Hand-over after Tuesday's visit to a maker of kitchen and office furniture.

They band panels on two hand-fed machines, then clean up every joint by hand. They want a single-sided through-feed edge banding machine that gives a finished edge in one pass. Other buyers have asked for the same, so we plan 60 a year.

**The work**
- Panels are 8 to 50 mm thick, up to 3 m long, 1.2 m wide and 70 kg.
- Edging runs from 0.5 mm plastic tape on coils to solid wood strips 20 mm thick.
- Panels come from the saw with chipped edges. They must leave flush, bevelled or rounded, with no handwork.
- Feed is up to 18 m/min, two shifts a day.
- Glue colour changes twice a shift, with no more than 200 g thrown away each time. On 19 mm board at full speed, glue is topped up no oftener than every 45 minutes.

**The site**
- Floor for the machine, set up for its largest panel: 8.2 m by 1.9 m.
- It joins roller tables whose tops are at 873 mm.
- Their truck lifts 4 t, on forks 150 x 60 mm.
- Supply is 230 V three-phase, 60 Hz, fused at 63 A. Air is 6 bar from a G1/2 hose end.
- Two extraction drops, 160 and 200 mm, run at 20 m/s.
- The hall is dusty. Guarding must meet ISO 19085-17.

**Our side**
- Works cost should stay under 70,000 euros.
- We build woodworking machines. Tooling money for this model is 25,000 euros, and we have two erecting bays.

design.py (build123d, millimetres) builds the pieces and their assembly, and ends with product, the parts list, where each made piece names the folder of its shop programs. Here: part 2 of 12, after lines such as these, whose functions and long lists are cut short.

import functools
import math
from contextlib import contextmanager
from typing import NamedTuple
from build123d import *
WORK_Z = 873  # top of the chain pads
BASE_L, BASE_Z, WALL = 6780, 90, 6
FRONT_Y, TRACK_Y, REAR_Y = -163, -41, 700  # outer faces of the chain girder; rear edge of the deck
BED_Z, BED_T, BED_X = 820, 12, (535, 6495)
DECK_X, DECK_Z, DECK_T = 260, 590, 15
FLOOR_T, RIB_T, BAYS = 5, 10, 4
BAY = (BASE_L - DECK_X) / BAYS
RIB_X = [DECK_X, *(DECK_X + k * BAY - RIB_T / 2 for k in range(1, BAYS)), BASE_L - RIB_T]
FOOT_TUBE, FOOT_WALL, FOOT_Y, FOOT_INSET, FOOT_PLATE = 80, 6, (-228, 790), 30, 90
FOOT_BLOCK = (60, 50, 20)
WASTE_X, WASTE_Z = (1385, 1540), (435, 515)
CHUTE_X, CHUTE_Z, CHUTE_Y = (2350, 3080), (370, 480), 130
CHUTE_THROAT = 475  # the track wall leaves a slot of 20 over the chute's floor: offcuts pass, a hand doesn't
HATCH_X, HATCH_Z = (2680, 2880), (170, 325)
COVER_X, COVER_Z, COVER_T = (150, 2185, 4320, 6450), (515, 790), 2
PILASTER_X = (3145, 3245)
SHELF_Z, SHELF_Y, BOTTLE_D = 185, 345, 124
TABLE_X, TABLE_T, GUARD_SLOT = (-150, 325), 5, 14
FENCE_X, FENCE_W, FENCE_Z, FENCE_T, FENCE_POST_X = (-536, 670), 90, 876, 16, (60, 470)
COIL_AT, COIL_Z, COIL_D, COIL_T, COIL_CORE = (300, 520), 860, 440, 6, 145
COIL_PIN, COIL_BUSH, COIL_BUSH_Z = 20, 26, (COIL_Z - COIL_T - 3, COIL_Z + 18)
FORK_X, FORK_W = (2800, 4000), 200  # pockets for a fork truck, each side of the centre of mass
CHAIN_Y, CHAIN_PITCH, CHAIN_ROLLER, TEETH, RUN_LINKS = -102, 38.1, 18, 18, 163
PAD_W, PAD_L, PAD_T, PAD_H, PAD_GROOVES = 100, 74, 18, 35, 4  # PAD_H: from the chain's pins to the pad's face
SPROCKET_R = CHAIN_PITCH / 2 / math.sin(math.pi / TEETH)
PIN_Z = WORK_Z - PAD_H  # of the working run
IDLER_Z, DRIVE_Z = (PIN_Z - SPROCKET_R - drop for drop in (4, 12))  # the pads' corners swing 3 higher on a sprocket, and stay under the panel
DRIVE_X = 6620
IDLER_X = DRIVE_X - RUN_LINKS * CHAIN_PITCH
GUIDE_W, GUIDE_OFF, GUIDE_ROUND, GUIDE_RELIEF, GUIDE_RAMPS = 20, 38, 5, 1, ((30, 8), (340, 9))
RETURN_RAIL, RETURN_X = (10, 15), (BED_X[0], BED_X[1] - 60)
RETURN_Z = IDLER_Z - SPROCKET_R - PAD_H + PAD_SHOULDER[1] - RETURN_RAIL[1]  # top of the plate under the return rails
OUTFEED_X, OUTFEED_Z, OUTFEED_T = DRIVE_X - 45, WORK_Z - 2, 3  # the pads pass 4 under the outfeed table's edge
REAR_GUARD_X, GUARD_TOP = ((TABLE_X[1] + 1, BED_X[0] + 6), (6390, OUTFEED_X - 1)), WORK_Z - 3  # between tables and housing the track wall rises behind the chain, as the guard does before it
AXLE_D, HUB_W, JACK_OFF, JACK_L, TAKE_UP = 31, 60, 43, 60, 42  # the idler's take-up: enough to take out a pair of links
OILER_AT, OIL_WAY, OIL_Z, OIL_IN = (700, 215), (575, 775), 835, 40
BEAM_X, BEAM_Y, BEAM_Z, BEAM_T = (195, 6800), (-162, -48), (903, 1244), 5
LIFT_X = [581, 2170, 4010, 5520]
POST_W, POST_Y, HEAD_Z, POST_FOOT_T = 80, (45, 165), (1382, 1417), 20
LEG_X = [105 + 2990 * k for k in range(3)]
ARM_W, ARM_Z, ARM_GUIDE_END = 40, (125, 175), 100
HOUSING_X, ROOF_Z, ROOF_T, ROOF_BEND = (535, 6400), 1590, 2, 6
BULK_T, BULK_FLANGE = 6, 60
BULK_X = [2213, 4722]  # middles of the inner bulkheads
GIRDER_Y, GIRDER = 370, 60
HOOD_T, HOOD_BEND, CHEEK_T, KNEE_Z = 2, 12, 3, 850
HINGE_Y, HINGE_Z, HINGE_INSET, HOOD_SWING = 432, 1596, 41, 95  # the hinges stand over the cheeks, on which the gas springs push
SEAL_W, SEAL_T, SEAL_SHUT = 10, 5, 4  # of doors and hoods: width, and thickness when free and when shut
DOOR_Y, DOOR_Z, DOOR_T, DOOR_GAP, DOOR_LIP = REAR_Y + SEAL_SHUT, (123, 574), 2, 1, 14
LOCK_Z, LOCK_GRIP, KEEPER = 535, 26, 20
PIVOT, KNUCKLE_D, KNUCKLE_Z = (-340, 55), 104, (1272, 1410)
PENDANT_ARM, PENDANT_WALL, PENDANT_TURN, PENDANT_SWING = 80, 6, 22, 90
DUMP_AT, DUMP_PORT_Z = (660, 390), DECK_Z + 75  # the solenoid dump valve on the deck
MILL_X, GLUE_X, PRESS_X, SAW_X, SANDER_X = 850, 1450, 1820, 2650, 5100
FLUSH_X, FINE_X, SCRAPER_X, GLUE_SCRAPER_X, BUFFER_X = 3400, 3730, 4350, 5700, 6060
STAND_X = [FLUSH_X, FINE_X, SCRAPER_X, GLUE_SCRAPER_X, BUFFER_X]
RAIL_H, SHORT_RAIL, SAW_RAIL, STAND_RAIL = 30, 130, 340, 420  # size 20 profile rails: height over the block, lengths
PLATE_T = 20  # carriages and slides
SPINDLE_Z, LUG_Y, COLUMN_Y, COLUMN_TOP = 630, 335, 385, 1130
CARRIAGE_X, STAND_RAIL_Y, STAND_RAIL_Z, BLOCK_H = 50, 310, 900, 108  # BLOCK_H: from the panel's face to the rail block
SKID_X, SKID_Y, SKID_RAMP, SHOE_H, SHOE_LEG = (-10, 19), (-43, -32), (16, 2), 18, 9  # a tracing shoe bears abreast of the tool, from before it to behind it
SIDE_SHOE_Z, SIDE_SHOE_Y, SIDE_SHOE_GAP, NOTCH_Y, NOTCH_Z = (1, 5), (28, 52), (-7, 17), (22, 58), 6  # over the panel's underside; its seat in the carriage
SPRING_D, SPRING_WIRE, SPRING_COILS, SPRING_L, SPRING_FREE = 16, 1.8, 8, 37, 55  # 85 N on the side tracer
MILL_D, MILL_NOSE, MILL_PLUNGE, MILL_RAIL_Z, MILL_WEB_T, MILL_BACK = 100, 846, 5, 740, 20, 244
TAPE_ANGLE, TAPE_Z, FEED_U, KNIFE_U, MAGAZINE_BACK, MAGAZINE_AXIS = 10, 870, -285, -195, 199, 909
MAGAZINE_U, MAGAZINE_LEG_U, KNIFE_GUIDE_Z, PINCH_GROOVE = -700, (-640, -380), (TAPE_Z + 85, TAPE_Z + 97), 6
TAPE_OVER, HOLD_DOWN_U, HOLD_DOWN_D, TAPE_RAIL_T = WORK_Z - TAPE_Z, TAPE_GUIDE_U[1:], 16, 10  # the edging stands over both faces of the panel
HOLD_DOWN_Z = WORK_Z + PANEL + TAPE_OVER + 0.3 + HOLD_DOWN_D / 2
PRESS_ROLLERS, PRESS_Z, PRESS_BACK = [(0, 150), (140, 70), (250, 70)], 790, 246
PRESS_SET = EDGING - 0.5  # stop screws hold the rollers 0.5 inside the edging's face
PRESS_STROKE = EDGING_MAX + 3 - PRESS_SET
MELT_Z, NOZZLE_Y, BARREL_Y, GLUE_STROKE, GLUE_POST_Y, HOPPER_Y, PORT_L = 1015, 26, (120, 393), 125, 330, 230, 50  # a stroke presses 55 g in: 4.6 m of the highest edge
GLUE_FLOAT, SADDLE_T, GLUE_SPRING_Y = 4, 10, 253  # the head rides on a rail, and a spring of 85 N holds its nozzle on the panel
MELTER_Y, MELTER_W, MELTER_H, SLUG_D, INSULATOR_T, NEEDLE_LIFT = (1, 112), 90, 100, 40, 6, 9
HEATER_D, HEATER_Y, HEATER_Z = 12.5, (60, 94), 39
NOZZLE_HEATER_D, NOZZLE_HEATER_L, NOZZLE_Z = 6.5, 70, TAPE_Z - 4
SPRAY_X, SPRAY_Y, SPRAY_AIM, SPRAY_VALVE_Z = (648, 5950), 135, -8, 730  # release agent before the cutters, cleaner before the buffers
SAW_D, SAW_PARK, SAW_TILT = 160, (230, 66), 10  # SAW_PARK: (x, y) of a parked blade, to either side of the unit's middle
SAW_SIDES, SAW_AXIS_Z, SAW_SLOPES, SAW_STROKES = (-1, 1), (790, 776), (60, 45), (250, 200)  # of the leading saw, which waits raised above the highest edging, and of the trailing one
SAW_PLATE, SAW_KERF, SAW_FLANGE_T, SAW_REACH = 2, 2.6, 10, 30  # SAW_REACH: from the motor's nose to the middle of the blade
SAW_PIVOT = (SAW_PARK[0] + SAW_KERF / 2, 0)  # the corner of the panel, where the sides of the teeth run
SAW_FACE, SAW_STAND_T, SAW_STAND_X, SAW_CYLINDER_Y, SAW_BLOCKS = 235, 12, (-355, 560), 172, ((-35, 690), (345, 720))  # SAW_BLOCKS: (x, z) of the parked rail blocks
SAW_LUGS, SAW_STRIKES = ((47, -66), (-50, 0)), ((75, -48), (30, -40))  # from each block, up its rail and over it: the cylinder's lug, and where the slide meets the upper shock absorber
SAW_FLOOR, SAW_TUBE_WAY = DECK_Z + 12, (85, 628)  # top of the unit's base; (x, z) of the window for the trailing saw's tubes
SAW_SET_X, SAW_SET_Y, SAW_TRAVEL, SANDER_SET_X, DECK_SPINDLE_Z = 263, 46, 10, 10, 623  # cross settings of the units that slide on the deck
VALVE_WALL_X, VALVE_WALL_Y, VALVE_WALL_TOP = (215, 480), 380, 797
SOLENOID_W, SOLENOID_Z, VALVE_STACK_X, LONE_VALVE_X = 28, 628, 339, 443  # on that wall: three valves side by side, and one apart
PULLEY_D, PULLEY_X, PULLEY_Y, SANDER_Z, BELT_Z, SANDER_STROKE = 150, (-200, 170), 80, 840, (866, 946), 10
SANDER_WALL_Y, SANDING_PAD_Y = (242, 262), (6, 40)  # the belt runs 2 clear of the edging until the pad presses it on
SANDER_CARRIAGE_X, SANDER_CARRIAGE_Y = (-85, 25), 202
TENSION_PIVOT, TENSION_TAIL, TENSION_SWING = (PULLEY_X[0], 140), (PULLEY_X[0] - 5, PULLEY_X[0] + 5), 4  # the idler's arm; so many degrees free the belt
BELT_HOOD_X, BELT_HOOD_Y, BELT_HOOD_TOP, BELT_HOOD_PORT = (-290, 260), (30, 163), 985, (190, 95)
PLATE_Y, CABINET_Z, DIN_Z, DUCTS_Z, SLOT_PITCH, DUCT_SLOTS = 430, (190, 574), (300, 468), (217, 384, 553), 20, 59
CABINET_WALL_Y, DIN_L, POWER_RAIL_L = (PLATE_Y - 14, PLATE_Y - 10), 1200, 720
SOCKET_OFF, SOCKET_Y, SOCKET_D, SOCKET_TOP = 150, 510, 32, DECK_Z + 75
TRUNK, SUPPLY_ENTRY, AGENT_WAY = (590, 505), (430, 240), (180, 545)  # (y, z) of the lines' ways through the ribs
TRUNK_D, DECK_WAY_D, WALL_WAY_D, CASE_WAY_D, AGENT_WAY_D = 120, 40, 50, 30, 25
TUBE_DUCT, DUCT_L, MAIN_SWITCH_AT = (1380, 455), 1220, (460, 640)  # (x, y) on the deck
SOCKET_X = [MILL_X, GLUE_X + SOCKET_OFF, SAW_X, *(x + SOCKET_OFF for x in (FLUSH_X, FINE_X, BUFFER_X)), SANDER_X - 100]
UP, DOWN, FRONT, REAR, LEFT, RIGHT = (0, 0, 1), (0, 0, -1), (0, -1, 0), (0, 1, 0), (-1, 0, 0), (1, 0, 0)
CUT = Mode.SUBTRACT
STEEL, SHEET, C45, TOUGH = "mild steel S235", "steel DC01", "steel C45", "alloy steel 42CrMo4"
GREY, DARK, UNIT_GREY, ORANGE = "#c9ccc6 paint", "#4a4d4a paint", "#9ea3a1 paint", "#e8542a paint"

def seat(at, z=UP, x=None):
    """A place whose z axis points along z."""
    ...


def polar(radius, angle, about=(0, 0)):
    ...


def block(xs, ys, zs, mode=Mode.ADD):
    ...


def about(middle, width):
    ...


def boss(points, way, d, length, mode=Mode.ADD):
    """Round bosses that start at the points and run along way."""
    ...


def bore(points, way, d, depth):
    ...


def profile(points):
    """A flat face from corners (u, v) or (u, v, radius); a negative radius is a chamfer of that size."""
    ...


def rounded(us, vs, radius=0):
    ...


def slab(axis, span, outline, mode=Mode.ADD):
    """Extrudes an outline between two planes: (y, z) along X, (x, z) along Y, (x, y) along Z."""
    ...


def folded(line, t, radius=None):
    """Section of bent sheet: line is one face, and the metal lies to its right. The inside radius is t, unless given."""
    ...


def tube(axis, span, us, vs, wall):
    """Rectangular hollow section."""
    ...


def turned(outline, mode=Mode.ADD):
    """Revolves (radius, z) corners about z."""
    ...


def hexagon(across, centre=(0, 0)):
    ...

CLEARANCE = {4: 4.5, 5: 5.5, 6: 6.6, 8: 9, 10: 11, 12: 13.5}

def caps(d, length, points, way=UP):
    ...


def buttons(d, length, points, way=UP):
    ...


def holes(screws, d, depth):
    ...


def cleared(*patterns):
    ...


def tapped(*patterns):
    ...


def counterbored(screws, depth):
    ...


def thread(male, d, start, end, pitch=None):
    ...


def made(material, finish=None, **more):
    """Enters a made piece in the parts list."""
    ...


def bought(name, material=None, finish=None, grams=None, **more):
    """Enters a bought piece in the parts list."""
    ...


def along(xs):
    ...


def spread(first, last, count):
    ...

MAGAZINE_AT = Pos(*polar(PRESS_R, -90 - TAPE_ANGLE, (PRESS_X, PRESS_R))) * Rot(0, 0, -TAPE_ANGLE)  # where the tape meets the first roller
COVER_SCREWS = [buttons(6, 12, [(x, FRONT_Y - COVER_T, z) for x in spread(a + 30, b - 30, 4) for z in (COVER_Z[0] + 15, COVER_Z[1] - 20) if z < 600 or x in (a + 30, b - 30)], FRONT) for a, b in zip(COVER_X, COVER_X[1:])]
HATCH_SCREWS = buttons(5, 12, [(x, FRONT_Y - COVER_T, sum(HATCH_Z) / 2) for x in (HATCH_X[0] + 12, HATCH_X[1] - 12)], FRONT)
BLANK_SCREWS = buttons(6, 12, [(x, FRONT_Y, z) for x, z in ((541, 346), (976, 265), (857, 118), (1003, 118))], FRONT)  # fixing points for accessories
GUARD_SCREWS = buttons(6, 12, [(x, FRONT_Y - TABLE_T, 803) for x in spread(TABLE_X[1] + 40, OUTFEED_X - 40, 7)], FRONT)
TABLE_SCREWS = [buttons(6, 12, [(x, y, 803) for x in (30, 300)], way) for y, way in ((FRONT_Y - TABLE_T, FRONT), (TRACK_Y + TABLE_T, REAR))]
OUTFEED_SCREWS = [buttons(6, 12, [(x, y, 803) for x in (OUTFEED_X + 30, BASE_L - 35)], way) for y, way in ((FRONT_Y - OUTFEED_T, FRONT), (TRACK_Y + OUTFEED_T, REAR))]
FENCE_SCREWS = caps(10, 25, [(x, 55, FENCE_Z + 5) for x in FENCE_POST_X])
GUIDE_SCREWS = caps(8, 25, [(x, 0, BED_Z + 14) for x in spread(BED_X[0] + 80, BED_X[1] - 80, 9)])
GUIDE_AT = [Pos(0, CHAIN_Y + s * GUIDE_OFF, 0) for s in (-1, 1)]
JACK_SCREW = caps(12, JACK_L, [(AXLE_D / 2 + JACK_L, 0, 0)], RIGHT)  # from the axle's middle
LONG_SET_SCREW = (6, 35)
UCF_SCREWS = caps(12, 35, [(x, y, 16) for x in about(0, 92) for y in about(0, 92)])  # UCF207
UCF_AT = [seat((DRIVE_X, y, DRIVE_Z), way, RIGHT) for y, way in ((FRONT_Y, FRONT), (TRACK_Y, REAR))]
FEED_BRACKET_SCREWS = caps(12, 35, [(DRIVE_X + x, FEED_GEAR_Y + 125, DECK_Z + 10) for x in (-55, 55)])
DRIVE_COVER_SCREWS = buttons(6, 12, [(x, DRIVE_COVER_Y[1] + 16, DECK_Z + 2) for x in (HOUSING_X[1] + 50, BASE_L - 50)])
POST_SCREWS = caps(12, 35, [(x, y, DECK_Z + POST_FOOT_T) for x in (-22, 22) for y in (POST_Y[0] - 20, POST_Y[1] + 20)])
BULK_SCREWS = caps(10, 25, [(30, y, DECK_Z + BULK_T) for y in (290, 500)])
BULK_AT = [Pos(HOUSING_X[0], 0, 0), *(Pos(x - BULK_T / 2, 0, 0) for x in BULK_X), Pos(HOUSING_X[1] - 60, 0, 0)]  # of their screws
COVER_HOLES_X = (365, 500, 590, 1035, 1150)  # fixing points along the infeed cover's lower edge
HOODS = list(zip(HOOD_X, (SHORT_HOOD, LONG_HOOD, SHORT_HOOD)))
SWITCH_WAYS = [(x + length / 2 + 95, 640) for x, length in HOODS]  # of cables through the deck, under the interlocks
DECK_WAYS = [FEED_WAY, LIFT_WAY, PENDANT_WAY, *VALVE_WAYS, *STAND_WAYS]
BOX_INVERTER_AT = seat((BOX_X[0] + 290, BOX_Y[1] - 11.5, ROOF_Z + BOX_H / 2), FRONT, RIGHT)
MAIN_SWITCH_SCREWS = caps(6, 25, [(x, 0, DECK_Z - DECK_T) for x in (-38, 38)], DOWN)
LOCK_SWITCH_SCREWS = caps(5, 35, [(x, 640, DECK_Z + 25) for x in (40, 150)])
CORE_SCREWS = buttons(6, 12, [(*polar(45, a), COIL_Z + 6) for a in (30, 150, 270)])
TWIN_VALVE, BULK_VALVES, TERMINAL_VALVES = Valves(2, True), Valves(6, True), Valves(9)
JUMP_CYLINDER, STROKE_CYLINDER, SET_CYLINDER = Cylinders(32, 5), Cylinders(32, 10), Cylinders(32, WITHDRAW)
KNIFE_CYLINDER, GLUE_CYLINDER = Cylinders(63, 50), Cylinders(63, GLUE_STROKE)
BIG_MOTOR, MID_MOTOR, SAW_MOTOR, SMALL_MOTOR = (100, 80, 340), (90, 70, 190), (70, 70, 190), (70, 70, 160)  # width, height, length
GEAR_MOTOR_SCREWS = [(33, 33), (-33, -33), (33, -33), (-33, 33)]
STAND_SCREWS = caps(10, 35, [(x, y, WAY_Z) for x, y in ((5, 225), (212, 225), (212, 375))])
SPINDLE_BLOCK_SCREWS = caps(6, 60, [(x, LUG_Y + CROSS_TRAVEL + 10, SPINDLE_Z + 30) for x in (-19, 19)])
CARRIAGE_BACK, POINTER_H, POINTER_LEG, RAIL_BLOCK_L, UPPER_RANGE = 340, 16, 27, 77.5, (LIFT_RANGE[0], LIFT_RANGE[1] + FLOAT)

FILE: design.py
NOSE_H, NOSE_LIP, DIAL_Y, DIAL_THREAD, DIAL_TICKS = 36, (-27, 24), -17, (8, 0.5), 25  # the nose reaches over the shoe; a tick of the dial in it sets the shoe by 0.02
DIAL_Z = (SHOE_H - SKID_RAMP[1], NOSE_H + 1.5)  # its tip, on the shoe's back, and its head
SIDE_SHOE_SCREW = caps(8, 25, [(CARRIAGE_X + PLATE_T / 2, sum(SIDE_SHOE_Y) / 2, SIDE_SHOE_Z[1] - 2.5)])
JET_AT = (30, 22, 0)  # in the knife holder
POINTER_SCREW = buttons(5, 12, [(0, CARRIAGE_BACK + 2, POINTER_H)], REAR)
KNIFE, KNIFE_X, KNIFE_Y, KNIFE_RELIEF = (20, 30, 2), 10.5, 4, 15  # a scraper's knife: its sizes, where its middle lies, and its clearance angle
KNIFE_SCREWS = buttons(5, 12, [(KNIFE_X - KNIFE[2] / 2, KNIFE_Y, z) for z in (-20, 20)], LEFT)
FEED_IN_SCREW, FEED_STUD, FEED_STUD_D = (8, 80), (80, 98), 16  # the buffers' thumb screws; the upper one's stud in its carriage
FEED_LUG_Z = (690, 700)  # the lower one's head comes up against this lug
FUNNEL_AT, FUNNEL_TOP = (-40, 45), 165  # from the lower knife holder
FUNNEL_SCREWS = caps(5, 16, [(4, y, 0) for y in (92, 114)], LEFT)

STOP_SCREW = (8, 65)
MILL_SCREWS = caps(10, 25, [(x, y, DECK_Z + 15) for x in (-92, 92) for y in (135, 360)])
MILL_RAIL_AT = [seat((s * MILL_WEB_T / 2, 185, MILL_RAIL_Z), (s, 0, 0), REAR) for s in (-1, 1)]
MILL_PLATE_X = MILL_WEB_T / 2 + RAIL_H
MILL_AXIS_X = MILL_PLATE_X + PLATE_T + BIG_MOTOR[0] / 2
MILL_WALL_Y = MILL_BACK + JUMP_CYLINDER.shoulder + MILL_PLUNGE
MILL_CYLINDER_AT = [seat((s * (MILL_PLATE_X + PLATE_T / 2), MILL_WALL_Y, MILL_RAIL_Z), FRONT, LEFT) for s in (-1, 1)]
MILL_STOP = caps(*STOP_SCREW, [(0, MILL_WALL_Y + 15, MILL_RAIL_Z - 35)], REAR)  # its head meets the wall at the depth of cut
MILL_CARRIAGE_AT = along(s * (MILL_PLATE_X + PLATE_T / 2) for s in (-1, 1))
MILL_HOOD_SCREWS = buttons(6, 12, [(0, y, 852) for y in (128, 150)])

MAGAZINE_SCREWS = caps(10, 25, [(u, 130, DECK_Z + 8) for u in about(sum(MAGAZINE_LEG_U) / 2, 200)])
MAGAZINE_TOP_SCREWS = caps(8, 25, [(u, 40, TAPE_Z) for u in about(sum(MAGAZINE_LEG_U) / 2, 200)])
TAPE_RAIL_SCREW = caps(8, 25, [(0, 50, TAPE_Z + TAPE_RAIL_T)])
TAPE_RAIL_SPAN, TAPE_RAIL_AT = (-15, 31), along((MAGAZINE_U + 30, FEED_U - 85, KNIFE_U + 30))
HOLD_DOWN_SCREW = buttons(6, 12, [(0, 0, -3)], DOWN)
HOLD_DOWN_AT = [seat((u, -1, HOLD_DOWN_Z), REAR) for u in HOLD_DOWN_U]
FEED_ROLLER_AT = Pos(FEED_U, -20.5, TAPE_Z - 12)
FEED_ROLLER_SCREWS = caps(5, 16, [(*c, 6) for c in GEAR_MOTOR_SCREWS])
PINCH_AT = seat((FEED_U, MAGAZINE_BACK, MAGAZINE_AXIS), FRONT, LEFT)
KNIFE_AT = seat((KNIFE_U - 12.5, MAGAZINE_BACK, MAGAZINE_AXIS), FRONT, LEFT)
BLADE_SCREWS = buttons(5, 12, [(KNIFE_U + 6, 72, MAGAZINE_AXIS + z) for z in (-22, 22)], RIGHT)
KNIFE_GUIDE_SCREWS = caps(8, 25, [(KNIFE_U - u, y, KNIFE_GUIDE_Z[1]) for u, y in ((19, -15), (28, MAGAZINE_BACK + 7.5))])  # into the anvil, and into the wall
ANVIL_SCREWS = caps(6, 25, [(KNIFE_U - u, -15, TAPE_Z - 12) for u in (11, 27)], DOWN)

GLUE_FOOT_AT = Pos(0, GLUE_POST_Y, 0) * Rot(0, 0, 90) * Pos(0, -sum(POST_Y) / 2, 0)  # the glue post stands on a foot like the lift's posts
GLUE_SCREWS = POST_SCREWS.at(GLUE_FOOT_AT)
SADDLE_Z, GLUE_LUG_Y = MELT_Z - 40 - RAIL_H, GLUE_SPRING_Y + SPRING_L
GLUE_RAIL_AT = seat((0, GLUE_LUG_Y - GLUE_FLOAT - SHORT_RAIL / 2, MELT_Z - 40), DOWN, REAR)  # under the barrel; its end meets the lug
GLUE_BLOCK_AT = GLUE_RAIL_AT * Pos(14, 0, 0)
GLUE_SPRING_AT = seat((33, GLUE_SPRING_Y, MELT_Z - 30), REAR)
GLUE_STOP = caps(*STOP_SCREW, [GLUE_SPRING_AT.position + (0, SPRING_L + 10, 0)], REAR)  # its head meets the lug, and sets how far the nozzle stands out
NOZZLE_HEATER_AT, NOZZLE_PROBE_AT = (seat((x, NOZZLE_Y + 8.5, NOZZLE_Z), DOWN, RIGHT) for x in (-8.5, 8.5))
MELTER_SCREWS = caps(8, 130, [(x, MELTER_Y[0] + 9, MELT_Z + z) for x in (-33, 33) for z in (-24, 24)], FRONT)
NOZZLE_SCREWS = caps(5, 25, [(x, NOZZLE_Y, MELT_Z - 60) for x in (-26, 26)], DOWN)
HOPPER_T = 1
HOPPER_SCREWS = buttons(5, 12, [(x, HOPPER_Y, MELT_Z + 40 + HOPPER_T) for x in (-37, 37)])
GLUE_CYLINDER_AT = seat((0, BARREL_Y[1] + GLUE_CYLINDER.length, MELT_Z), FRONT, RIGHT)
VALVE_CYLINDER_AT = seat((0, NOZZLE_Y, MELT_Z + MELTER_H / 2 + INSULATOR_T + STROKE_CYLINDER.length), DOWN, RIGHT)
VALVE_CYLINDER_SCREWS = STROKE_CYLINDER.through_screws().at(VALVE_CYLINDER_AT)
HEATER_AT = [seat((MELTER_W / 2, y, MELT_Z + s * HEATER_Z), RIGHT, REAR) for y in HEATER_Y for s in (-1, 1)]
CUT_OUT_AT, THERMOCOUPLE_AT = (seat((s * MELTER_W / 2, sum(HEATER_Y) / 2, MELT_Z), (s, 0, 0), REAR) for s in (1, -1))

PRESS_SCREWS = caps(10, 25, [(x, y, DECK_Z + 12) for x in (20, 220) for y in (165, 385)])
PRESS_RAIL_AT = [seat((x, 215, PRESS_Z), UP, REAR) for x, _ in PRESS_ROLLERS]
PRESS_BLOCK_AT = seat((0, 200, PRESS_Z), UP, REAR)
PRESS_WALL_Y = PRESS_SET + PRESS_BACK + SET_CYLINDER.shoulder + PRESS_STROKE
PRESS_TOP = PRESS_Z + RAIL_H + PLATE_T
PRESS_CYLINDER_AT = [seat((x, PRESS_WALL_Y, PRESS_TOP - PLATE_T / 2), FRONT, LEFT) for x, _ in PRESS_ROLLERS]
PRESS_STOP = caps(8, 150, [(33, PRESS_WALL_Y + 15, PRESS_TOP - PLATE_T / 2)], REAR)  # through an ear of the slide; its head meets the wall
PRESS_MOTOR_SCREWS = caps(5, 35, [(*c, PLATE_T) for c in GEAR_MOTOR_SCREWS])
AXLE_SCREW = caps(8, 35, [(0, 0, -PLATE_T)], DOWN)

SAW_SCREWS = caps(10, 25, [(x, y, SAW_FLOOR) for x, y in ((-340, 184), (-340, 362), (170, 362), (440, 310))])  # their slots guide the unit
SAW_WAY = [Vector(s * math.cos(math.radians(slope)), 0, math.sin(math.radians(slope))) for s, slope in zip(SAW_SIDES, SAW_SLOPES)]


def on_saw_rail(k, up, over=0):
    """(x, z) of a point so far up the rail of saw k from its parked block, and so far over the rail's middle."""
    (x, z), way, s = SAW_BLOCKS[k], SAW_WAY[k], SAW_SIDES[k]
    return x + up * way.X - s * over * way.Z, z + up * way.Z + s * over * way.X


def along_saw_rail(k, up, over, y):
    """A place there, whose z points up the rail."""
    x, z = on_saw_rail(k, up, over)
    return seat((x, y, z), SAW_WAY[k], REAR)


SAW_BLOCK_AT = [seat((x, SAW_FACE, z), FRONT, way) for (x, z), way in zip(SAW_BLOCKS, SAW_WAY)]
SAW_RAIL_AT = [at * Pos(stroke / 2, 0, 0) for at, stroke in zip(SAW_BLOCK_AT, SAW_STROKES)]
SAW_LUG_AT = [along_saw_rail(k, *lug, SAW_CYLINDER_Y) for k, lug in enumerate(SAW_LUGS)]
SAW_SHELF_T, SAW_TONGUE_X = 10, (60, 135)  # the shelf's tongue lies on the slide
SAW_MOTOR_H = (SAW_MOTOR[0] + SAW_SHELF_T) / 2
SAW_SHELF_Z = [z - s * SAW_MOTOR_H for s, z in zip(SAW_SIDES, SAW_AXIS_Z)]  # their middles
# The heads are alike. The trailing motor stands on its shelf, and has a run-up of 65 before it cuts; the leading head is turned over.
SAW_HEAD_AT = [Pos(0, 0, z) * Rot(0, turn, 0) for z, turn in zip(SAW_SHELF_Z, (180, 0))]
SAW_MOTOR_AT = seat((SAW_PARK[0] - SAW_REACH, SAW_PARK[1], SAW_MOTOR_H), RIGHT, DOWN)  # in the head's frame, as are the next
SHOE_ARM, SHOE_ARM_CORNER, SHOE_ARM_Z = (75, 50, 8), (152, -34), (SAW_SHELF_T / 2, SAW_SHELF_T / 2 + 120)  # a length of angle
SAW_SHOE_X, SAW_SHOE_Y, SAW_SHOE_Z = (SAW_PIVOT[0] - 24.8, SAW_PIVOT[0]), (-26, -18), (-58, 130)
SAW_SHOE_SEAT = Pos(0, sum(SAW_SHOE_Y) / 2, sum(SHOE_ARM_Z) / 2)
SAW_SHOE_AT = [SAW_SHOE_SEAT * Rot(turn, 0, 0) * SAW_SHOE_SEAT.inverse() for turn in (180, 0)]  # the long end of each points down
SAW_SHOE_SCREWS = buttons(8, 16, [(217, SAW_SHOE_Y[1], z) for z in about(sum(SHOE_ARM_Z) / 2, 60)], REAR)
SAW_SHOE_JACK = caps(*STOP_SCREW, [(SAW_SHOE_X[0] - STOP_SCREW[1], -21, sum(SHOE_ARM_Z) / 2)], LEFT)  # sets the shoe flush with the teeth, by 1 either way
SAW_SET_AT = Pos(SAW_X + SAW_SET_X, SAW_SET_Y, DECK_SPINDLE_Z - SPINDLE_Z)  # where a stand's spindle, block and counter lie on these units
SANDER_SET_AT = Pos(SANDER_X + SANDER_SET_X, SANDER_WALL_Y[0] - (LUG_Y - 40), DECK_SPINDLE_Z - SPINDLE_Z)
DECK_BLOCK_SCREWS = SPINDLE_BLOCK_SCREWS.at(Pos(0, 0, -14))
REGULATOR_SCREWS, SAW_REGULATOR_SCREWS, BATTERY_SCREWS = (buttons(5, 12, [(s * x, y, 4) for s in (-1, 1)]) for x, y in ((32, 0), (64, -30), (78, 0)))
BATTERY_X = spread(-45, 45, len(PRESS_ROLLERS))
SAW_VALVE_AT = [seat((x, VALVE_WALL_Y, SOLENOID_Z), REAR, LEFT) for x in (*(VALVE_STACK_X + k * SOLENOID_W for k in range(3)), LONE_VALVE_X)]
TRIMMER_VALVE_AT = [seat((SAW_STAND_X[1] - 16 - k * SOLENOID_W, SAW_FACE + SAW_STAND_T, 668), REAR, LEFT) for k in range(2)]  # on the saws' stand
SAW_REGULATOR_AT = seat((345, VALVE_WALL_Y, 808), REAR, LEFT)
SAW_REGULATOR_INLET, SAW_REGULATOR_OUTLETS = seat((108, 0, 60), RIGHT), [seat((26 * s, -74, 52), (s, 0, 0)) for s in (-1, 1)]
DECK_VALVE_AT = Pos(FLUSH_X - 220, 480, DECK_Z)
DISTRIBUTOR_AT, DISTRIBUTOR_L, DISTRIBUTOR_PORTS = Vector(2900, TRUNK[0], DECK_Z - DECK_T - 10), 86, [(x, -18, 0) for x in (-20, 0, 20)]  # under the deck
REAR_VALVE_AT = seat((BULK_X[1] + BULK_T / 2, 330, 700), RIGHT, REAR)
TERMINAL_AT, BATTERY_AT = (seat((BULK_X[0] - BULK_T / 2, 300, z), LEFT, FRONT) for z in (1130, 960))  # over the pressure unit
ARM_REGULATOR_AT = seat((352, PIVOT[1], KNUCKLE_Z[0] + PENDANT_ARM), UP, RIGHT)

SANDER_SCREWS = caps(10, 35, [(x, y, DECK_Z + 20) for x, y in ((-110, 220), (70, 260), (-110, 320))])
SANDER_RAIL_AT = seat((-30, SANDER_WALL_Y[0], 755), FRONT, UP)
SANDER_BLOCK_AT = SANDER_RAIL_AT * Pos(5, 0, 0)
SANDER_CYLINDER_AT = seat((-30, SANDER_CARRIAGE_Y, DECK_Z + 20), UP, RIGHT)
SANDER_CYLINDER_SCREWS = STROKE_CYLINDER.through_screws(True).at(SANDER_CYLINDER_AT)
SANDER_MOTOR_AT = seat((PULLEY_X[1], PULLEY_Y, SANDER_Z - PLATE_T), UP, RIGHT)
SANDER_MOTOR_SCREWS = caps(8, 35, [(*polar(57.5, a), PLATE_T) for a in range(45, 360, 90)])  # IEC 90 B14
SANDER_TABLE_SCREWS = caps(8, 35, [(x, SANDER_CARRIAGE_Y, SANDER_Z) for x in (-55, 10)])
SANDER_IDLER_AT, TENSION_Z = Pos(PULLEY_X[0], PULLEY_Y, SANDER_Z - PLATE_T), (SANDER_Z - 2 * PLATE_T, SANDER_Z - PLATE_T)
TENSION_SPRING_AT = seat((TENSION_TAIL[0], SANDER_CARRIAGE_Y, sum(TENSION_Z) / 2), LEFT)
TENSION_SCREW = caps(*STOP_SCREW, [TENSION_SPRING_AT.position - (SPRING_L, 0, 0)], LEFT)  # its head bears on the spring
TRACKING_SCREWS = caps(*LONG_SET_SCREW, [(x, PULLEY_Y, TENSION_Z[1] - LONG_SET_SCREW[1]) for x in about(PULLEY_X[0], 21)], DOWN)  # they tilt the idler's pin before its screw is tightened
PAD_CYLINDER_AT = seat((-15, SANDING_PAD_Y[1] + JUMP_CYLINDER.shoulder, sum(BELT_Z) / 2), FRONT, LEFT)
PAD_BRACKET_SCREWS = caps(6, 25, [(-15 + x, 47.5 + JUMP_CYLINDER.shoulder, SANDER_Z - 10) for x in (-18, 18)], DOWN)
BELT_HOOD_SCREWS = buttons(6, 12, [(x, BELT_HOOD_Y[1] + 19, SANDER_Z + 2) for x in (-52, -8)])

PLATE_AT = along(RIB_X[k] + RIB_T for k in (1, 2))
PLATE_L = BAY - RIB_T
PLATE_SCREWS = [[buttons(6, 12, [(x, PLATE_Y + 25, z) for z in (CABINET_Z[0] + inset, CABINET_Z[1] - inset)], way) for x, inset, way in ((3, 70, RIGHT), (PLATE_L - 3, right, LEFT))]
                for right in (55, 70)]  # of each plate; in the middle rib they pass each other
DIN_SCREWS, POWER_RAIL_SCREWS = (buttons(5, 12, [(x, 0, 1) for x in about(0, length - 20)]) for length in (DIN_L - 20, POWER_RAIL_L))
DIN_AT = [seat((PLATE_L / 2, PLATE_Y + 3, z), REAR, RIGHT) for z in DIN_Z]
POWER_RAIL_AT = seat((1225, PLATE_Y + 3, 350), REAR, RIGHT)  # beside the inverters, in the fan's draught, with free room above and below
ROW_AT = [*(PLATE_AT[1] * at for at in DIN_AT), PLATE_AT[0] * POWER_RAIL_AT]
CONTACTOR_X, BREAKER_X, MODULE_X, STARTER_X = spread(120, 300, 4), spread(-560, -140, 8), (220, 300), spread(-320, 130, 10)  # along the rails
TERMINAL_X, TERMINAL_L, EARTH_X, HEATER_RELAY_X, MAIN_X, SUPPLY_X, RELAY_X, CONTROLLER_X = -260, 496, -540, (380, 460), 205, 295, 0, 100
EARTH_STUD_L, MAIN_CONTACTOR_H, STARTER_H = 16, 114, 168
BASE_EARTH_AT, PLATE_EARTH_AT = seat((RIB_X[0] + RIB_T, 560, 330), RIGHT), PLATE_AT[0] * seat((950, PLATE_Y + 3, 212), REAR)
HOUSING_EARTH_AT, BEAM_EARTH_AT = seat((BULK_X[0] - BULK_T / 2, GIRDER_Y + 20, 1490), LEFT), seat((HOUSING_X[0] + 160, BEAM_Y[1], 1200), REAR)
HOOD_EARTH_AT = [seat((x + length / 2, HINGE_Y + 28, ROOF_Z - HOOD_T), DOWN) for x, length in HOODS]
DOOR_EARTH_AT = [seat((DECK_X + k * BAY + (100 if k > 1 else BAY - 100), DOOR_Y, 250), FRONT) for k in range(BAYS)]
INVERTER_SCREWS = buttons(5, 12, [(0, y, 4) for y in (-125, 125)])
BOX_INVERTER_SCREWS = INVERTER_SCREWS.at(BOX_INVERTER_AT)
INVERTER_AT = [seat((x, PLATE_Y + 3, 345), REAR, RIGHT) for x in (250, 500, 750)]


# ================================================================ Base
def arm_passage(x, ys):
    slab("Y", ys, rounded(about(x, ARM_W + 10), (ARM_Z[0] - 5, ARM_Z[1] + 5), 6), CUT)


def girder_wall(ys):
    """What both walls of the chain girder have: their outline, the sprockets' holes and the arms' passages."""
    block((0, BASE_L), ys, (BASE_Z, BED_Z))
    slab("Y", ys, rounded(about(IDLER_X, TAKE_UP + 13), about(IDLER_Z, 13), 6.5), CUT)  # take-up slot
    bore([(DRIVE_X, ys[0], DRIVE_Z)], REAR, 55, WALL)
    for x in LEG_X:
        arm_passage(x, ys)


@made(STEEL, GREY)
def make_front_wall():
    ys = (FRONT_Y, FRONT_Y + WALL)
    with BuildPart() as wall:
        girder_wall(ys)
        for xs, zs in ((WASTE_X, WASTE_Z), (CHUTE_X, CHUTE_Z), ((2245, 2300), (175, 285)), ((HATCH_X[0] + 25, HATCH_X[1] - 25), (HATCH_Z[0] + 15, HATCH_Z[1] - 15)), *((about(x, 60), (205, 260)) for x in LEG_X)):
            slab("Y", ys, rounded(xs, zs, 4), CUT)
        slab("Y", ys, rounded(about(IDLER_X + 150, 150), about(IDLER_Z, 80), 15), CUT)  # reaches the take-up screws
        tapped(*COVER_SCREWS, HATCH_SCREWS, BLANK_SCREWS, GUARD_SCREWS, TABLE_SCREWS[0], OUTFEED_SCREWS[0])
        cleared(UCF_SCREWS.at(UCF_AT[0]))
    return wall.part


@made(STEEL, GREY)
def make_track_wall():
    ys = (TRACK_Y - WALL, TRACK_Y)
    with BuildPart() as wall:
        girder_wall(ys)
        for left, right in REAR_GUARD_X:
            slab("Y", ys, [(left, BED_Z - BED_T), (right, BED_Z - BED_T), (right, GUARD_TOP, 2), (left, GUARD_TOP, 2)])
        for xs, zs, top in ((WASTE_X, WASTE_Z, DECK_Z - DECK_T - 5), (CHUTE_X, CHUTE_Z, CHUTE_THROAT)):
            slab("Y", ys, rounded(xs, (zs[0] + 45, top), 4), CUT)
        bore([(OIL_WAY[0], TRACK_Y, OIL_WAY[1])], FRONT, WALL_WAY_D, WALL)
        tapped(TABLE_SCREWS[1], OUTFEED_SCREWS[1])
        cleared(UCF_SCREWS.at(UCF_AT[1]))
    return wall.part


GIRDER_INSIDE = (FRONT_Y + WALL, TRACK_Y - WALL)


@made(STEEL, GREY)
def make_girder_end():
    with BuildPart() as end:
        block((0, WALL), GIRDER_INSIDE, (BASE_Z, BED_Z))
    return end.part


@made(STEEL, GREY)
def make_bearing_pad():
    with BuildPart() as pad:  # inside the wall, in the flange bearing's frame
        slab("Z", (-WALL - 12, -WALL), rounded(about(0, 124), about(0, 124), 16))
        bore([(0, 0, -WALL)], DOWN, 55, 12)
        tapped(UCF_SCREWS)
    return pad.part


@made(STEEL, GREY)
def make_take_up_lug():
    with BuildPart() as lug:  # about the idler's axle
        block((40, 60), about(0, GIRDER_INSIDE[1] - GIRDER_INSIDE[0] - 2 * JACK_OFF), about(0, 110))
        tapped(JACK_SCREW)
    return lug.part


@made(STEEL, GREY)
def make_chain_bed():
    with BuildPart() as bed:
        block(BED_X, GIRDER_INSIDE, (BED_Z - BED_T, BED_Z))
        tapped(GUIDE_SCREWS.at(*GUIDE_AT))
    return bed.part


@made(STEEL, GREY)
def make_return_plate():
    with BuildPart() as plate:
        block(BED_X, GIRDER_INSIDE, (RETURN_Z - WALL, RETURN_Z))
    return plate.part


@made(STEEL)
def make_return_rail():
    (wide, high), (start, end), (long, deep) = RETURN_RAIL, RETURN_X, (60, 6)
    top = RETURN_Z + high
    with BuildPart() as rail:  # the return run slides on it by the pads' shoulders, and their rubber hangs clear
        slab("Y", about(0, wide), [(start, RETURN_Z), (end, RETURN_Z), (end, top - deep), (end - long, top, 200), (start + long, top, 200), (start, top - deep)])
    return rail.part


@made(STEEL, GREY)
def make_deck():
    zs = (DECK_Z - DECK_T, DECK_Z)
    with BuildPart() as deck:
        block((DECK_X, BASE_L), (TRACK_Y, REAR_Y), zs)
        openings = [(CHUTE_X, (TRACK_Y + 15, CHUTE_Y - 10)), (WASTE_X, (TRACK_Y + 15, 50)), (about(SANDER_X + PULLEY_X[1], 200), (TRACK_Y + 15, 225))]
        openings += [(about(MILL_X + s * (MILL_AXIS_X + 18), 156), (0, 105)) for s in (-1, 1)]
        for xs, ys in openings:
            slab("Z", zs, rounded(xs, ys, 10), CUT)
        for x, length in HOODS:  # rebates for the seals
            slab("Z", zs, rounded(about(x + length / 2, length - 2 * HOOD_LAND + 6), about(REAR_Y, 2 * SEAL_SHUT), 2), CUT)
        bore([(x, SOCKET_Y, zs[0]) for x in SOCKET_X], UP, SOCKET_D, DECK_T)  # tapped M32 x 1.5
        for d, places in ((DECK_WAY_D, DECK_WAYS), (56, [MAIN_SWITCH_AT]), (20, SWITCH_WAYS), (20, [(x, SPRAY_Y + 40) for x in SPRAY_X]),
                          (10, [OILER_AT, DUMP_AT, (DISTRIBUTOR_AT.X, DISTRIBUTOR_AT.Y), *((x, SPRAY_Y) for x in SPRAY_X)])):  # the last size is tapped
            bore([(*place, zs[0]) for place in places], UP, d, DECK_T)
        cleared(MAIN_SWITCH_SCREWS.at(Pos(*MAIN_SWITCH_AT)))
        tapped(DECK_BLOCK_SCREWS.at(SAW_SET_AT, SANDER_SET_AT), TWIN_VALVE.screws.at(DECK_VALVE_AT))
        tapped(POST_SCREWS.at(*along(LIFT_X)), BULK_SCREWS.at(*BULK_AT), FEED_BRACKET_SCREWS, DRIVE_COVER_SCREWS, STAND_SCREWS.at(*along(STAND_X)), MAGAZINE_SCREWS.at(MAGAZINE_AT))
        for screws, x in ((MILL_SCREWS, MILL_X), (GLUE_SCREWS, GLUE_X), (PRESS_SCREWS, PRESS_X), (SAW_SCREWS, SAW_X), (SANDER_SCREWS, SANDER_X)):
            tapped(screws.at(Pos(x, 0, 0)))
        tapped(LOCK_SWITCH_SCREWS.at(*along(x + length / 2 for x, length in HOODS)))
    return deck.part


def rib():
    block((0, RIB_T), (TRACK_Y, REAR_Y), (BASE_Z + FLOOR_T, DECK_Z - DECK_T))


@made(STEEL, GREY)
def make_end_rib():
    with BuildPart() as plate:
        rib()
        bore([(0, *SUPPLY_ENTRY)], RIGHT, 50, RIB_T)  # tapped M50 x 1.5
        bore([(0, *AGENT_WAY)], RIGHT, AGENT_WAY_D, RIB_T)
    return plate.part


@made(STEEL, GREY)
def make_tail_rib():
    with BuildPart() as plate:
        rib()
    return plate.part


SILL_Y, SILL_Z = (REAR_Y - 10, REAR_Y), (BASE_Z + FLOOR_T, BASE_Z + 45)
KEEPER_Y, KEEPER_Z = (REAR_Y - KEEPER, REAR_Y), (DECK_Z - DECK_T - KEEPER, DECK_Z - DECK_T)


@made(STEEL, GREY)
def make_inner_rib():
    with BuildPart() as plate:
        rib()
        block((0, RIB_T), SILL_Y, SILL_Z, CUT)
        block((0, RIB_T), KEEPER_Y, KEEPER_Z, CUT)
        bore([(0, *TRUNK)], RIGHT, TRUNK_D, RIB_T)
        tapped(PLATE_SCREWS[0][0].at(Pos(RIB_T, 0, 0)), PLATE_SCREWS[0][1].at(Pos(-PLATE_L, 0, 0)))
    return plate.part


@made(STEEL, GREY)
def make_cabinet_wall():
    with BuildPart() as wall:  # welded in all round, it shuts a bay of the electrics off from the chips
        block((0, PLATE_L), CABINET_WALL_Y, (BASE_Z + FLOOR_T, DECK_Z - DECK_T))
    return wall.part


@made(STEEL, GREY)
def make_inverter_bay_wall():
    with BuildPart() as wall:
        add(make_cabinet_wall())
        arm_passage(LEG_X[1] - PLATE_AT[0].position.X, CABINET_WALL_Y)
    return wall.part


@made(STEEL, GREY)
def make_floor_plate():
    with BuildPart() as plate:
        block((DECK_X, BASE_L), (TRACK_Y, REAR_Y), (BASE_Z, BASE_Z + FLOOR_T))
    return plate.part


@made(STEEL, GREY)
def make_sill():
    with BuildPart() as sill:  # carries the doors' hinges
        block((RIB_X[0] + RIB_T, RIB_X[-1]), SILL_Y, SILL_Z)
    return sill.part


FOOT_STUD_Y = (FOOT_Y[0] + FOOT_INSET, FOOT_Y[1] - FOOT_INSET)
FOOT_BLOCK_Z = BASE_Z - FOOT_TUBE + FOOT_WALL


@made(STEEL, GREY)
def make_foot_tube():
    low = BASE_Z - FOOT_TUBE
    with BuildPart() as foot:
        tube("Y", FOOT_Y, about(0, FOOT_TUBE), (low, BASE_Z), FOOT_WALL)
        bore([(0, y, low) for y in FOOT_STUD_Y], UP, 18, FOOT_WALL)
        bore([(0, y, BASE_Z) for y in FOOT_STUD_Y], DOWN, 36, FOOT_WALL)  # for the socket spanners
    return foot.part


@made(STEEL, GREY)
def make_foot_block():
    wide, long, high = FOOT_BLOCK
    with BuildPart() as nut:  # carries the foot's load to the tube's side walls
        block(about(0, wide), about(0, long), (0, high))
        bore([(0, 0, 0)], UP, 16, high)  # tapped M16
    return nut.part

@bought("levelling foot M16 x 60, swivelling in a square steel plate 90 x 90", "steel", "zinc steel", 490, threads=[thread(True, 16, (0, 0, 8), (0, 0, 68))])
def make_levelling_foot():
    with BuildPart() as foot:
        slab("Z", (0, 6), rounded(about(0, FOOT_PLATE), about(0, FOOT_PLATE), 8))
        turned([(0, 6), (16, 6), (12, 8), (8, 8), (8, 68), (0, 68)])
        slab("Z", (68, 78), [polar(6.9, a) for a in range(0, 360, 60)])
    return foot.part


@bought("ISO4032 M16")
def make_foot_lock_nut():
    with BuildPart() as nut:
        slab("Z", (0, 14.8), hexagon(24))
        bore([(0, 0, 0)], UP, 16, 14.8)
    return nut.part


@made(STEEL, GREY)
def make_fork_pocket():
    with BuildPart() as pocket:  # under the track wall and the cabinet's wall, open to the rear
        tube("Y", (TRACK_Y - WALL, REAR_Y), about(0, FORK_W), (BASE_Z - FOOT_TUBE, BASE_Z), FOOT_WALL)
    return pocket.part


def chute(xs, low, end_y):
    """A floor that slopes from under the deck out through both walls."""
    top = DECK_Z - DECK_T
    with BuildPart() as floor:
        slab("X", (xs[0] + 4, xs[1] - 4), folded([(FRONT_Y, low + 2), (FRONT_Y + 14, low + 2), (end_y, top), (end_y + 30, top)], 2))
    return floor.part


@made(SHEET, GREY)
def make_offcut_chute():
    return chute(CHUTE_X, CHUTE_Z[0], CHUTE_Y)


@made(SHEET, GREY)
def make_waste_chute():
    return chute(WASTE_X, WASTE_Z[0], 60)


@made(SHEET, GREY)
def make_chute_cheek():
    with BuildPart() as cheek:
        front, rear = about(0, GIRDER_INSIDE[1] - GIRDER_INSIDE[0])  # about the girder's middle; a flange lies on each wall
        slab("Z", (CHUTE_Z[0] - 10, RETURN_Z - WALL), folded([(-25, rear), (0, rear), (0, front), (-25, front)], 2))
    return cheek.part


@made(SHEET, GREY)
def make_pilaster():
    with BuildPart() as channel:
        slab("Z", (BASE_Z, COVER_Z[1] - 40), folded([(PILASTER_X[1], FRONT_Y), (PILASTER_X[1], FRONT_Y - 30), (PILASTER_X[0], FRONT_Y - 30), (PILASTER_X[0], FRONT_Y)], 2))
    return channel.part


def front_cover(k):
    ys = (FRONT_Y - COVER_T, FRONT_Y)
    with BuildPart() as cover:
        block((COVER_X[k] + 1, COVER_X[k + 1] - 1), ys, (COVER_Z[0], COVER_Z[1] - 1))
        if k == 0:
            slab("Y", ys, rounded(about(IDLER_X, TAKE_UP + 26), about(IDLER_Z, 30), 10), CUT)
        if k == 1:
            block((PILASTER_X[0] - 1, PILASTER_X[1] + 1), ys, (COVER_Z[0], COVER_Z[1] - 39), CUT)
        holes(COVER_SCREWS[k], 7, COVER_SCREWS[k].length)  # ISO 273 coarse
    return cover.part


@made(SHEET, GREY)
def make_infeed_cover():
    with BuildPart() as cover:
        add(front_cover(0))
        bore([(x, FRONT_Y, COVER_Z[0] + 10) for x in COVER_HOLES_X], FRONT, 5, COVER_T)
    return cover.part


@made(SHEET, GREY)
def make_middle_cover():
    return front_cover(1)


@made(SHEET, GREY)
def make_outfeed_cover():
    return front_cover(2)


@made(SHEET, GREY)
def make_hatch():
    with BuildPart() as hatch:
        slab("Y", (FRONT_Y - COVER_T, FRONT_Y), rounded(HATCH_X, HATCH_Z, 5))
        cleared(HATCH_SCREWS)
    return hatch.part


@made(STEEL, GREY)
def make_bottle_shelf():
    with BuildPart() as shelf:
        slab("Y", (TRACK_Y, SHELF_Y), folded([(0, SHELF_Z - 25), (0, SHELF_Z), (DECK_X, SHELF_Z)], 4))
    return shelf.part


@made(STEEL, "black paint")
def make_bottle_stay():
    with BuildPart() as stay:
        slab("X", (-4, 0), rounded(about(0, 24), (SHELF_Z - 24, SHELF_Z + 105), 4))
    return stay.part


@bought("spray agent bottle 2.5 l with pierced cap", "HDPE", "#e6e4d2 plastic", 160)
def make_bottle():
    r = BOTTLE_D / 2
    with BuildPart() as bottle:
        turned([(0, 0), (r, 0, 10), (r, 215, 50), (19, 285), (19, 305), (22, 305), (22, 330, 2), (0, 330)])
        turned([(0, 1.2), (r - 1.2, 1.2, 9), (r - 1.2, 214.5, 49), (17.8, 284.5), (17.8, 328), (3.5, 328), (3.5, 330), (0, 330)], CUT)
    return bottle.part


@made(STEEL, "zinc steel")
def make_infeed_table():
    top = WORK_Z - 1
    with BuildPart() as table:
        slab("X", TABLE_X, folded([(FRONT_Y - TABLE_T, COVER_Z[1]), (FRONT_Y - TABLE_T, top), (TRACK_Y + TABLE_T, top), (TRACK_Y + TABLE_T, COVER_Z[1])], TABLE_T))
        bore([(x, FRONT_Y - TABLE_T, 849) for x in (-123, -25)], REAR, 14, TABLE_T)
        bore([(x, y, top) for x in (-110, -12) for y in (-100, -70)], DOWN, 7, TABLE_T)
        cleared(*TABLE_SCREWS)
    return table.part


@made(STEEL, "zinc steel")
def make_chain_guard():
    with BuildPart() as strip:
        block((TABLE_X[1] + 1, OUTFEED_X - 1), (FRONT_Y - TABLE_T, FRONT_Y), (COVER_Z[1], GUARD_TOP))
        for x, _, z in (s.position for s in GUARD_SCREWS.seats):  # slots take up the errors of its length
            slab("Y", (FRONT_Y - TABLE_T, FRONT_Y), rounded(about(x, GUARD_SLOT), about(z, CLEARANCE[6]), CLEARANCE[6] / 2), CUT)
    return strip.part


@made(STEEL, "zinc steel")
def make_outfeed_table():
    t, top, low = OUTFEED_T, OUTFEED_Z, COVER_Z[1]
    with BuildPart() as table:  # shuts the chain's turn round the drive sprocket in
        slab("X", (OUTFEED_X, BASE_L - t - 1), folded([(FRONT_Y - t, low), (FRONT_Y - t, top), (TRACK_Y + t, top), (TRACK_Y + t, low)], t))
        slab("Y", (FRONT_Y + t + 1, TRACK_Y - t - 1), folded([(BASE_L - 20, top), (BASE_L + t, top), (BASE_L + t, BED_Z - 15)], t))
        cleared(*OUTFEED_SCREWS)
    return table.part


@made(STEEL, GREY)
def make_fence_bracket():
    with BuildPart() as bracket:
        slab("X", about(0, 20), [(TRACK_Y, 680), (TRACK_Y + 25, 680), (80, FENCE_Z - 40), (80, FENCE_Z), (20, FENCE_Z), (20, 840), (TRACK_Y + 25, 780), (TRACK_Y, 780)])
        tapped(FENCE_SCREWS.only(0).at(Pos(-FENCE_POST_X[0], 0, 0)))
    return bracket.part


@made(C45, "steel")
def make_fence():
    zs = (FENCE_Z, FENCE_Z + FENCE_T)
    with BuildPart() as fence:
        slab("Z", zs, [(FENCE_X[0], 4), (FENCE_X[0] + 40, 0), (FENCE_X[1], 0), (FENCE_X[1], 30), (500, 30, 12), (500, FENCE_W, 4), (FENCE_X[0], FENCE_W, 6)])
        for x in FENCE_POST_X:  # slots set the depth of the jointing cut
            slab("Z", zs, rounded(about(x, 11), about(55, 17), 5.5), CUT)
            slab("Z", (FENCE_Z + 5, zs[1]), rounded(about(x, 18), about(55, 24), 9), CUT)
    return fence.part


@made(STEEL, GREY)
def make_coil_post():
    with BuildPart() as post:
        turned([(0, DECK_Z), (20, DECK_Z), (20, COIL_BUSH_Z[0], -1), (COIL_PIN / 2 - 0.03, COIL_BUSH_Z[0]), (COIL_PIN / 2 - 0.03, COIL_Z + 21, -1), (0, COIL_Z + 21)])
    return post.part


@made(STEEL, "#8c8a80 paint")
def make_coil_plate():
    with BuildPart() as plate:
        turned(rounded((COIL_BUSH / 2 + 0.25, COIL_D / 2), (COIL_Z - COIL_T, COIL_Z)))
        tapped(CORE_SCREWS)
    return plate.part


@made("phenolic laminate", "#8a6a4a plastic")
def make_coil_core():
    r = COIL_BUSH / 2 - 0.04
    with BuildPart() as core:
        turned([(r, COIL_Z, -1), (COIL_CORE / 2, COIL_Z), (COIL_CORE / 2, COIL_Z + 22, 2), (r, COIL_Z + 22)])
        counterbored(CORE_SCREWS, 16)
    return core.part


@bought("oil-soaked bronze collar bush, bore 20, 26 across, 27 long", "sintered bronze", "brass", 45)
def make_coil_bush():
    low, top = COIL_BUSH_Z
    with BuildPart() as bush:
        turned([(COIL_PIN / 2, low, -0.6), (16, low), (16, low + 3), (COIL_BUSH / 2, low + 3), (COIL_BUSH / 2, top, -0.6), (COIL_PIN / 2, top)])
    return bush.part


# ================================================================ Transport
def chain_guide(half_round):
    top = WORK_Z - PAD_T
    with BuildPart() as guide:
        block(BED_X, about(0, GUIDE_W), (BED_Z, top - GUIDE_RELIEF * half_round))
        if half_round:  # its shoulders stand clear, so that the pads' V seats without play
            block(BED_X, about(0, 2 * GUIDE_ROUND), (BED_Z, top))
            boss([(BED_X[0], 0, top)], RIGHT, 2 * GUIDE_ROUND, BED_X[1] - BED_X[0])
        for x, s, (long, deep) in zip(BED_X, (1, -1), GUIDE_RAMPS):  # ramps lead the pads on and off
            slab("Y", about(0, GUIDE_W), [(x, top + GUIDE_ROUND - deep), (x + s * long, top + GUIDE_ROUND), (x, top + GUIDE_ROUND)], CUT)
        bore([(BED_X[0], 0, OIL_Z)], RIGHT, 4, OIL_IN + 4)  # the oil tube plugs in
        bore([(BED_X[0] + OIL_IN, 0, OIL_Z)], UP, 3, top + GUIDE_ROUND - OIL_Z)
        counterbored(GUIDE_SCREWS, 30)
    return guide.part


@made(C45)
def make_flat_guide():
    return chain_guide(False)


@made(C45)
def make_round_guide():
    return chain_guide(True)


@bought("automatic chain oiler 250 ml, two outlets 4 mm, battery, stud M10", "PA6 and PC", "#c8a040 plastic", 520, threads=[thread(True, 10, (0, 0, 0), (0, 0, -12))])
def make_chain_oiler():
    with BuildPart() as oiler:
        turned([(0, -12), (5, -12), (5, 0), (32, 0, -2), (32, 55), (29, 58), (29, 140), (18, 140), (18, 152, 2), (0, 152)])
        boss([(0, y, 30) for y in (-8, 8)], LEFT, 10, 42)
    return oiler.part


# (link, height of its pin) where a run bends, counted from the idler
TOP_RUN = [(0, IDLER_Z + SPROCKET_R), (4, PIN_Z), (RUN_LINKS - 7, PIN_Z), (RUN_LINKS - 3, IDLER_Z + SPROCKET_R), (RUN_LINKS, DRIVE_Z + SPROCKET_R)]
RETURN_RUN = [(RUN_LINKS, DRIVE_Z - SPROCKET_R), (RUN_LINKS - 6, IDLER_Z - SPROCKET_R), (0, IDLER_Z - SPROCKET_R)]
CHAIN_RUNS = [(TOP_RUN, (DRIVE_X, DRIVE_Z), 1), (RETURN_RUN, (IDLER_X, IDLER_Z), -1)]  # each with the sprocket that it runs onto, and its way


def chain_pins():
    """(x, z) of each pin; the first lies on top of the idler."""
    pins = []
    for run, centre, s in CHAIN_RUNS:
        pins += [(IDLER_X + k * CHAIN_PITCH, z + (next_z - z) * (k - a) / (b - a)) for (a, z), (b, next_z) in zip(run, run[1:]) for k in range(a, b, s)]
        pins += [polar(SPROCKET_R, 90 * s - k * 360 / TEETH, centre) for k in range(TEETH // 2)]
    return pins


def chain_band(r):
    outline = []
    for run, (x, z), s in CHAIN_RUNS:
        outline += [(IDLER_X + k * CHAIN_PITCH, pin_z + s * (r - SPROCKET_R)) for k, pin_z in run]
        outline += [(x + s * r, z + s * r, r), (x + s * r, z - s * r, r)]
    return profile(outline)


CHAIN = "conveyor roller chain, pitch 38.1, 344 links, with 172 rubber-faced pads 74 x 100 with sliding shoulders"


@bought(CHAIN, "steel", "grey steel", 58000)
def make_transport_chain():
    with BuildPart() as chain:  # the link plates of each side are drawn as one band
        for side in (-1, 1):
            slab("Y", about(CHAIN_Y + side * 14, 8), chain_band(SPROCKET_R + 12) - chain_band(SPROCKET_R - 12))
        boss([(x, CHAIN_Y - 10, z) for x, z in chain_pins()], REAR, CHAIN_ROLLER, 20)
    return chain.part
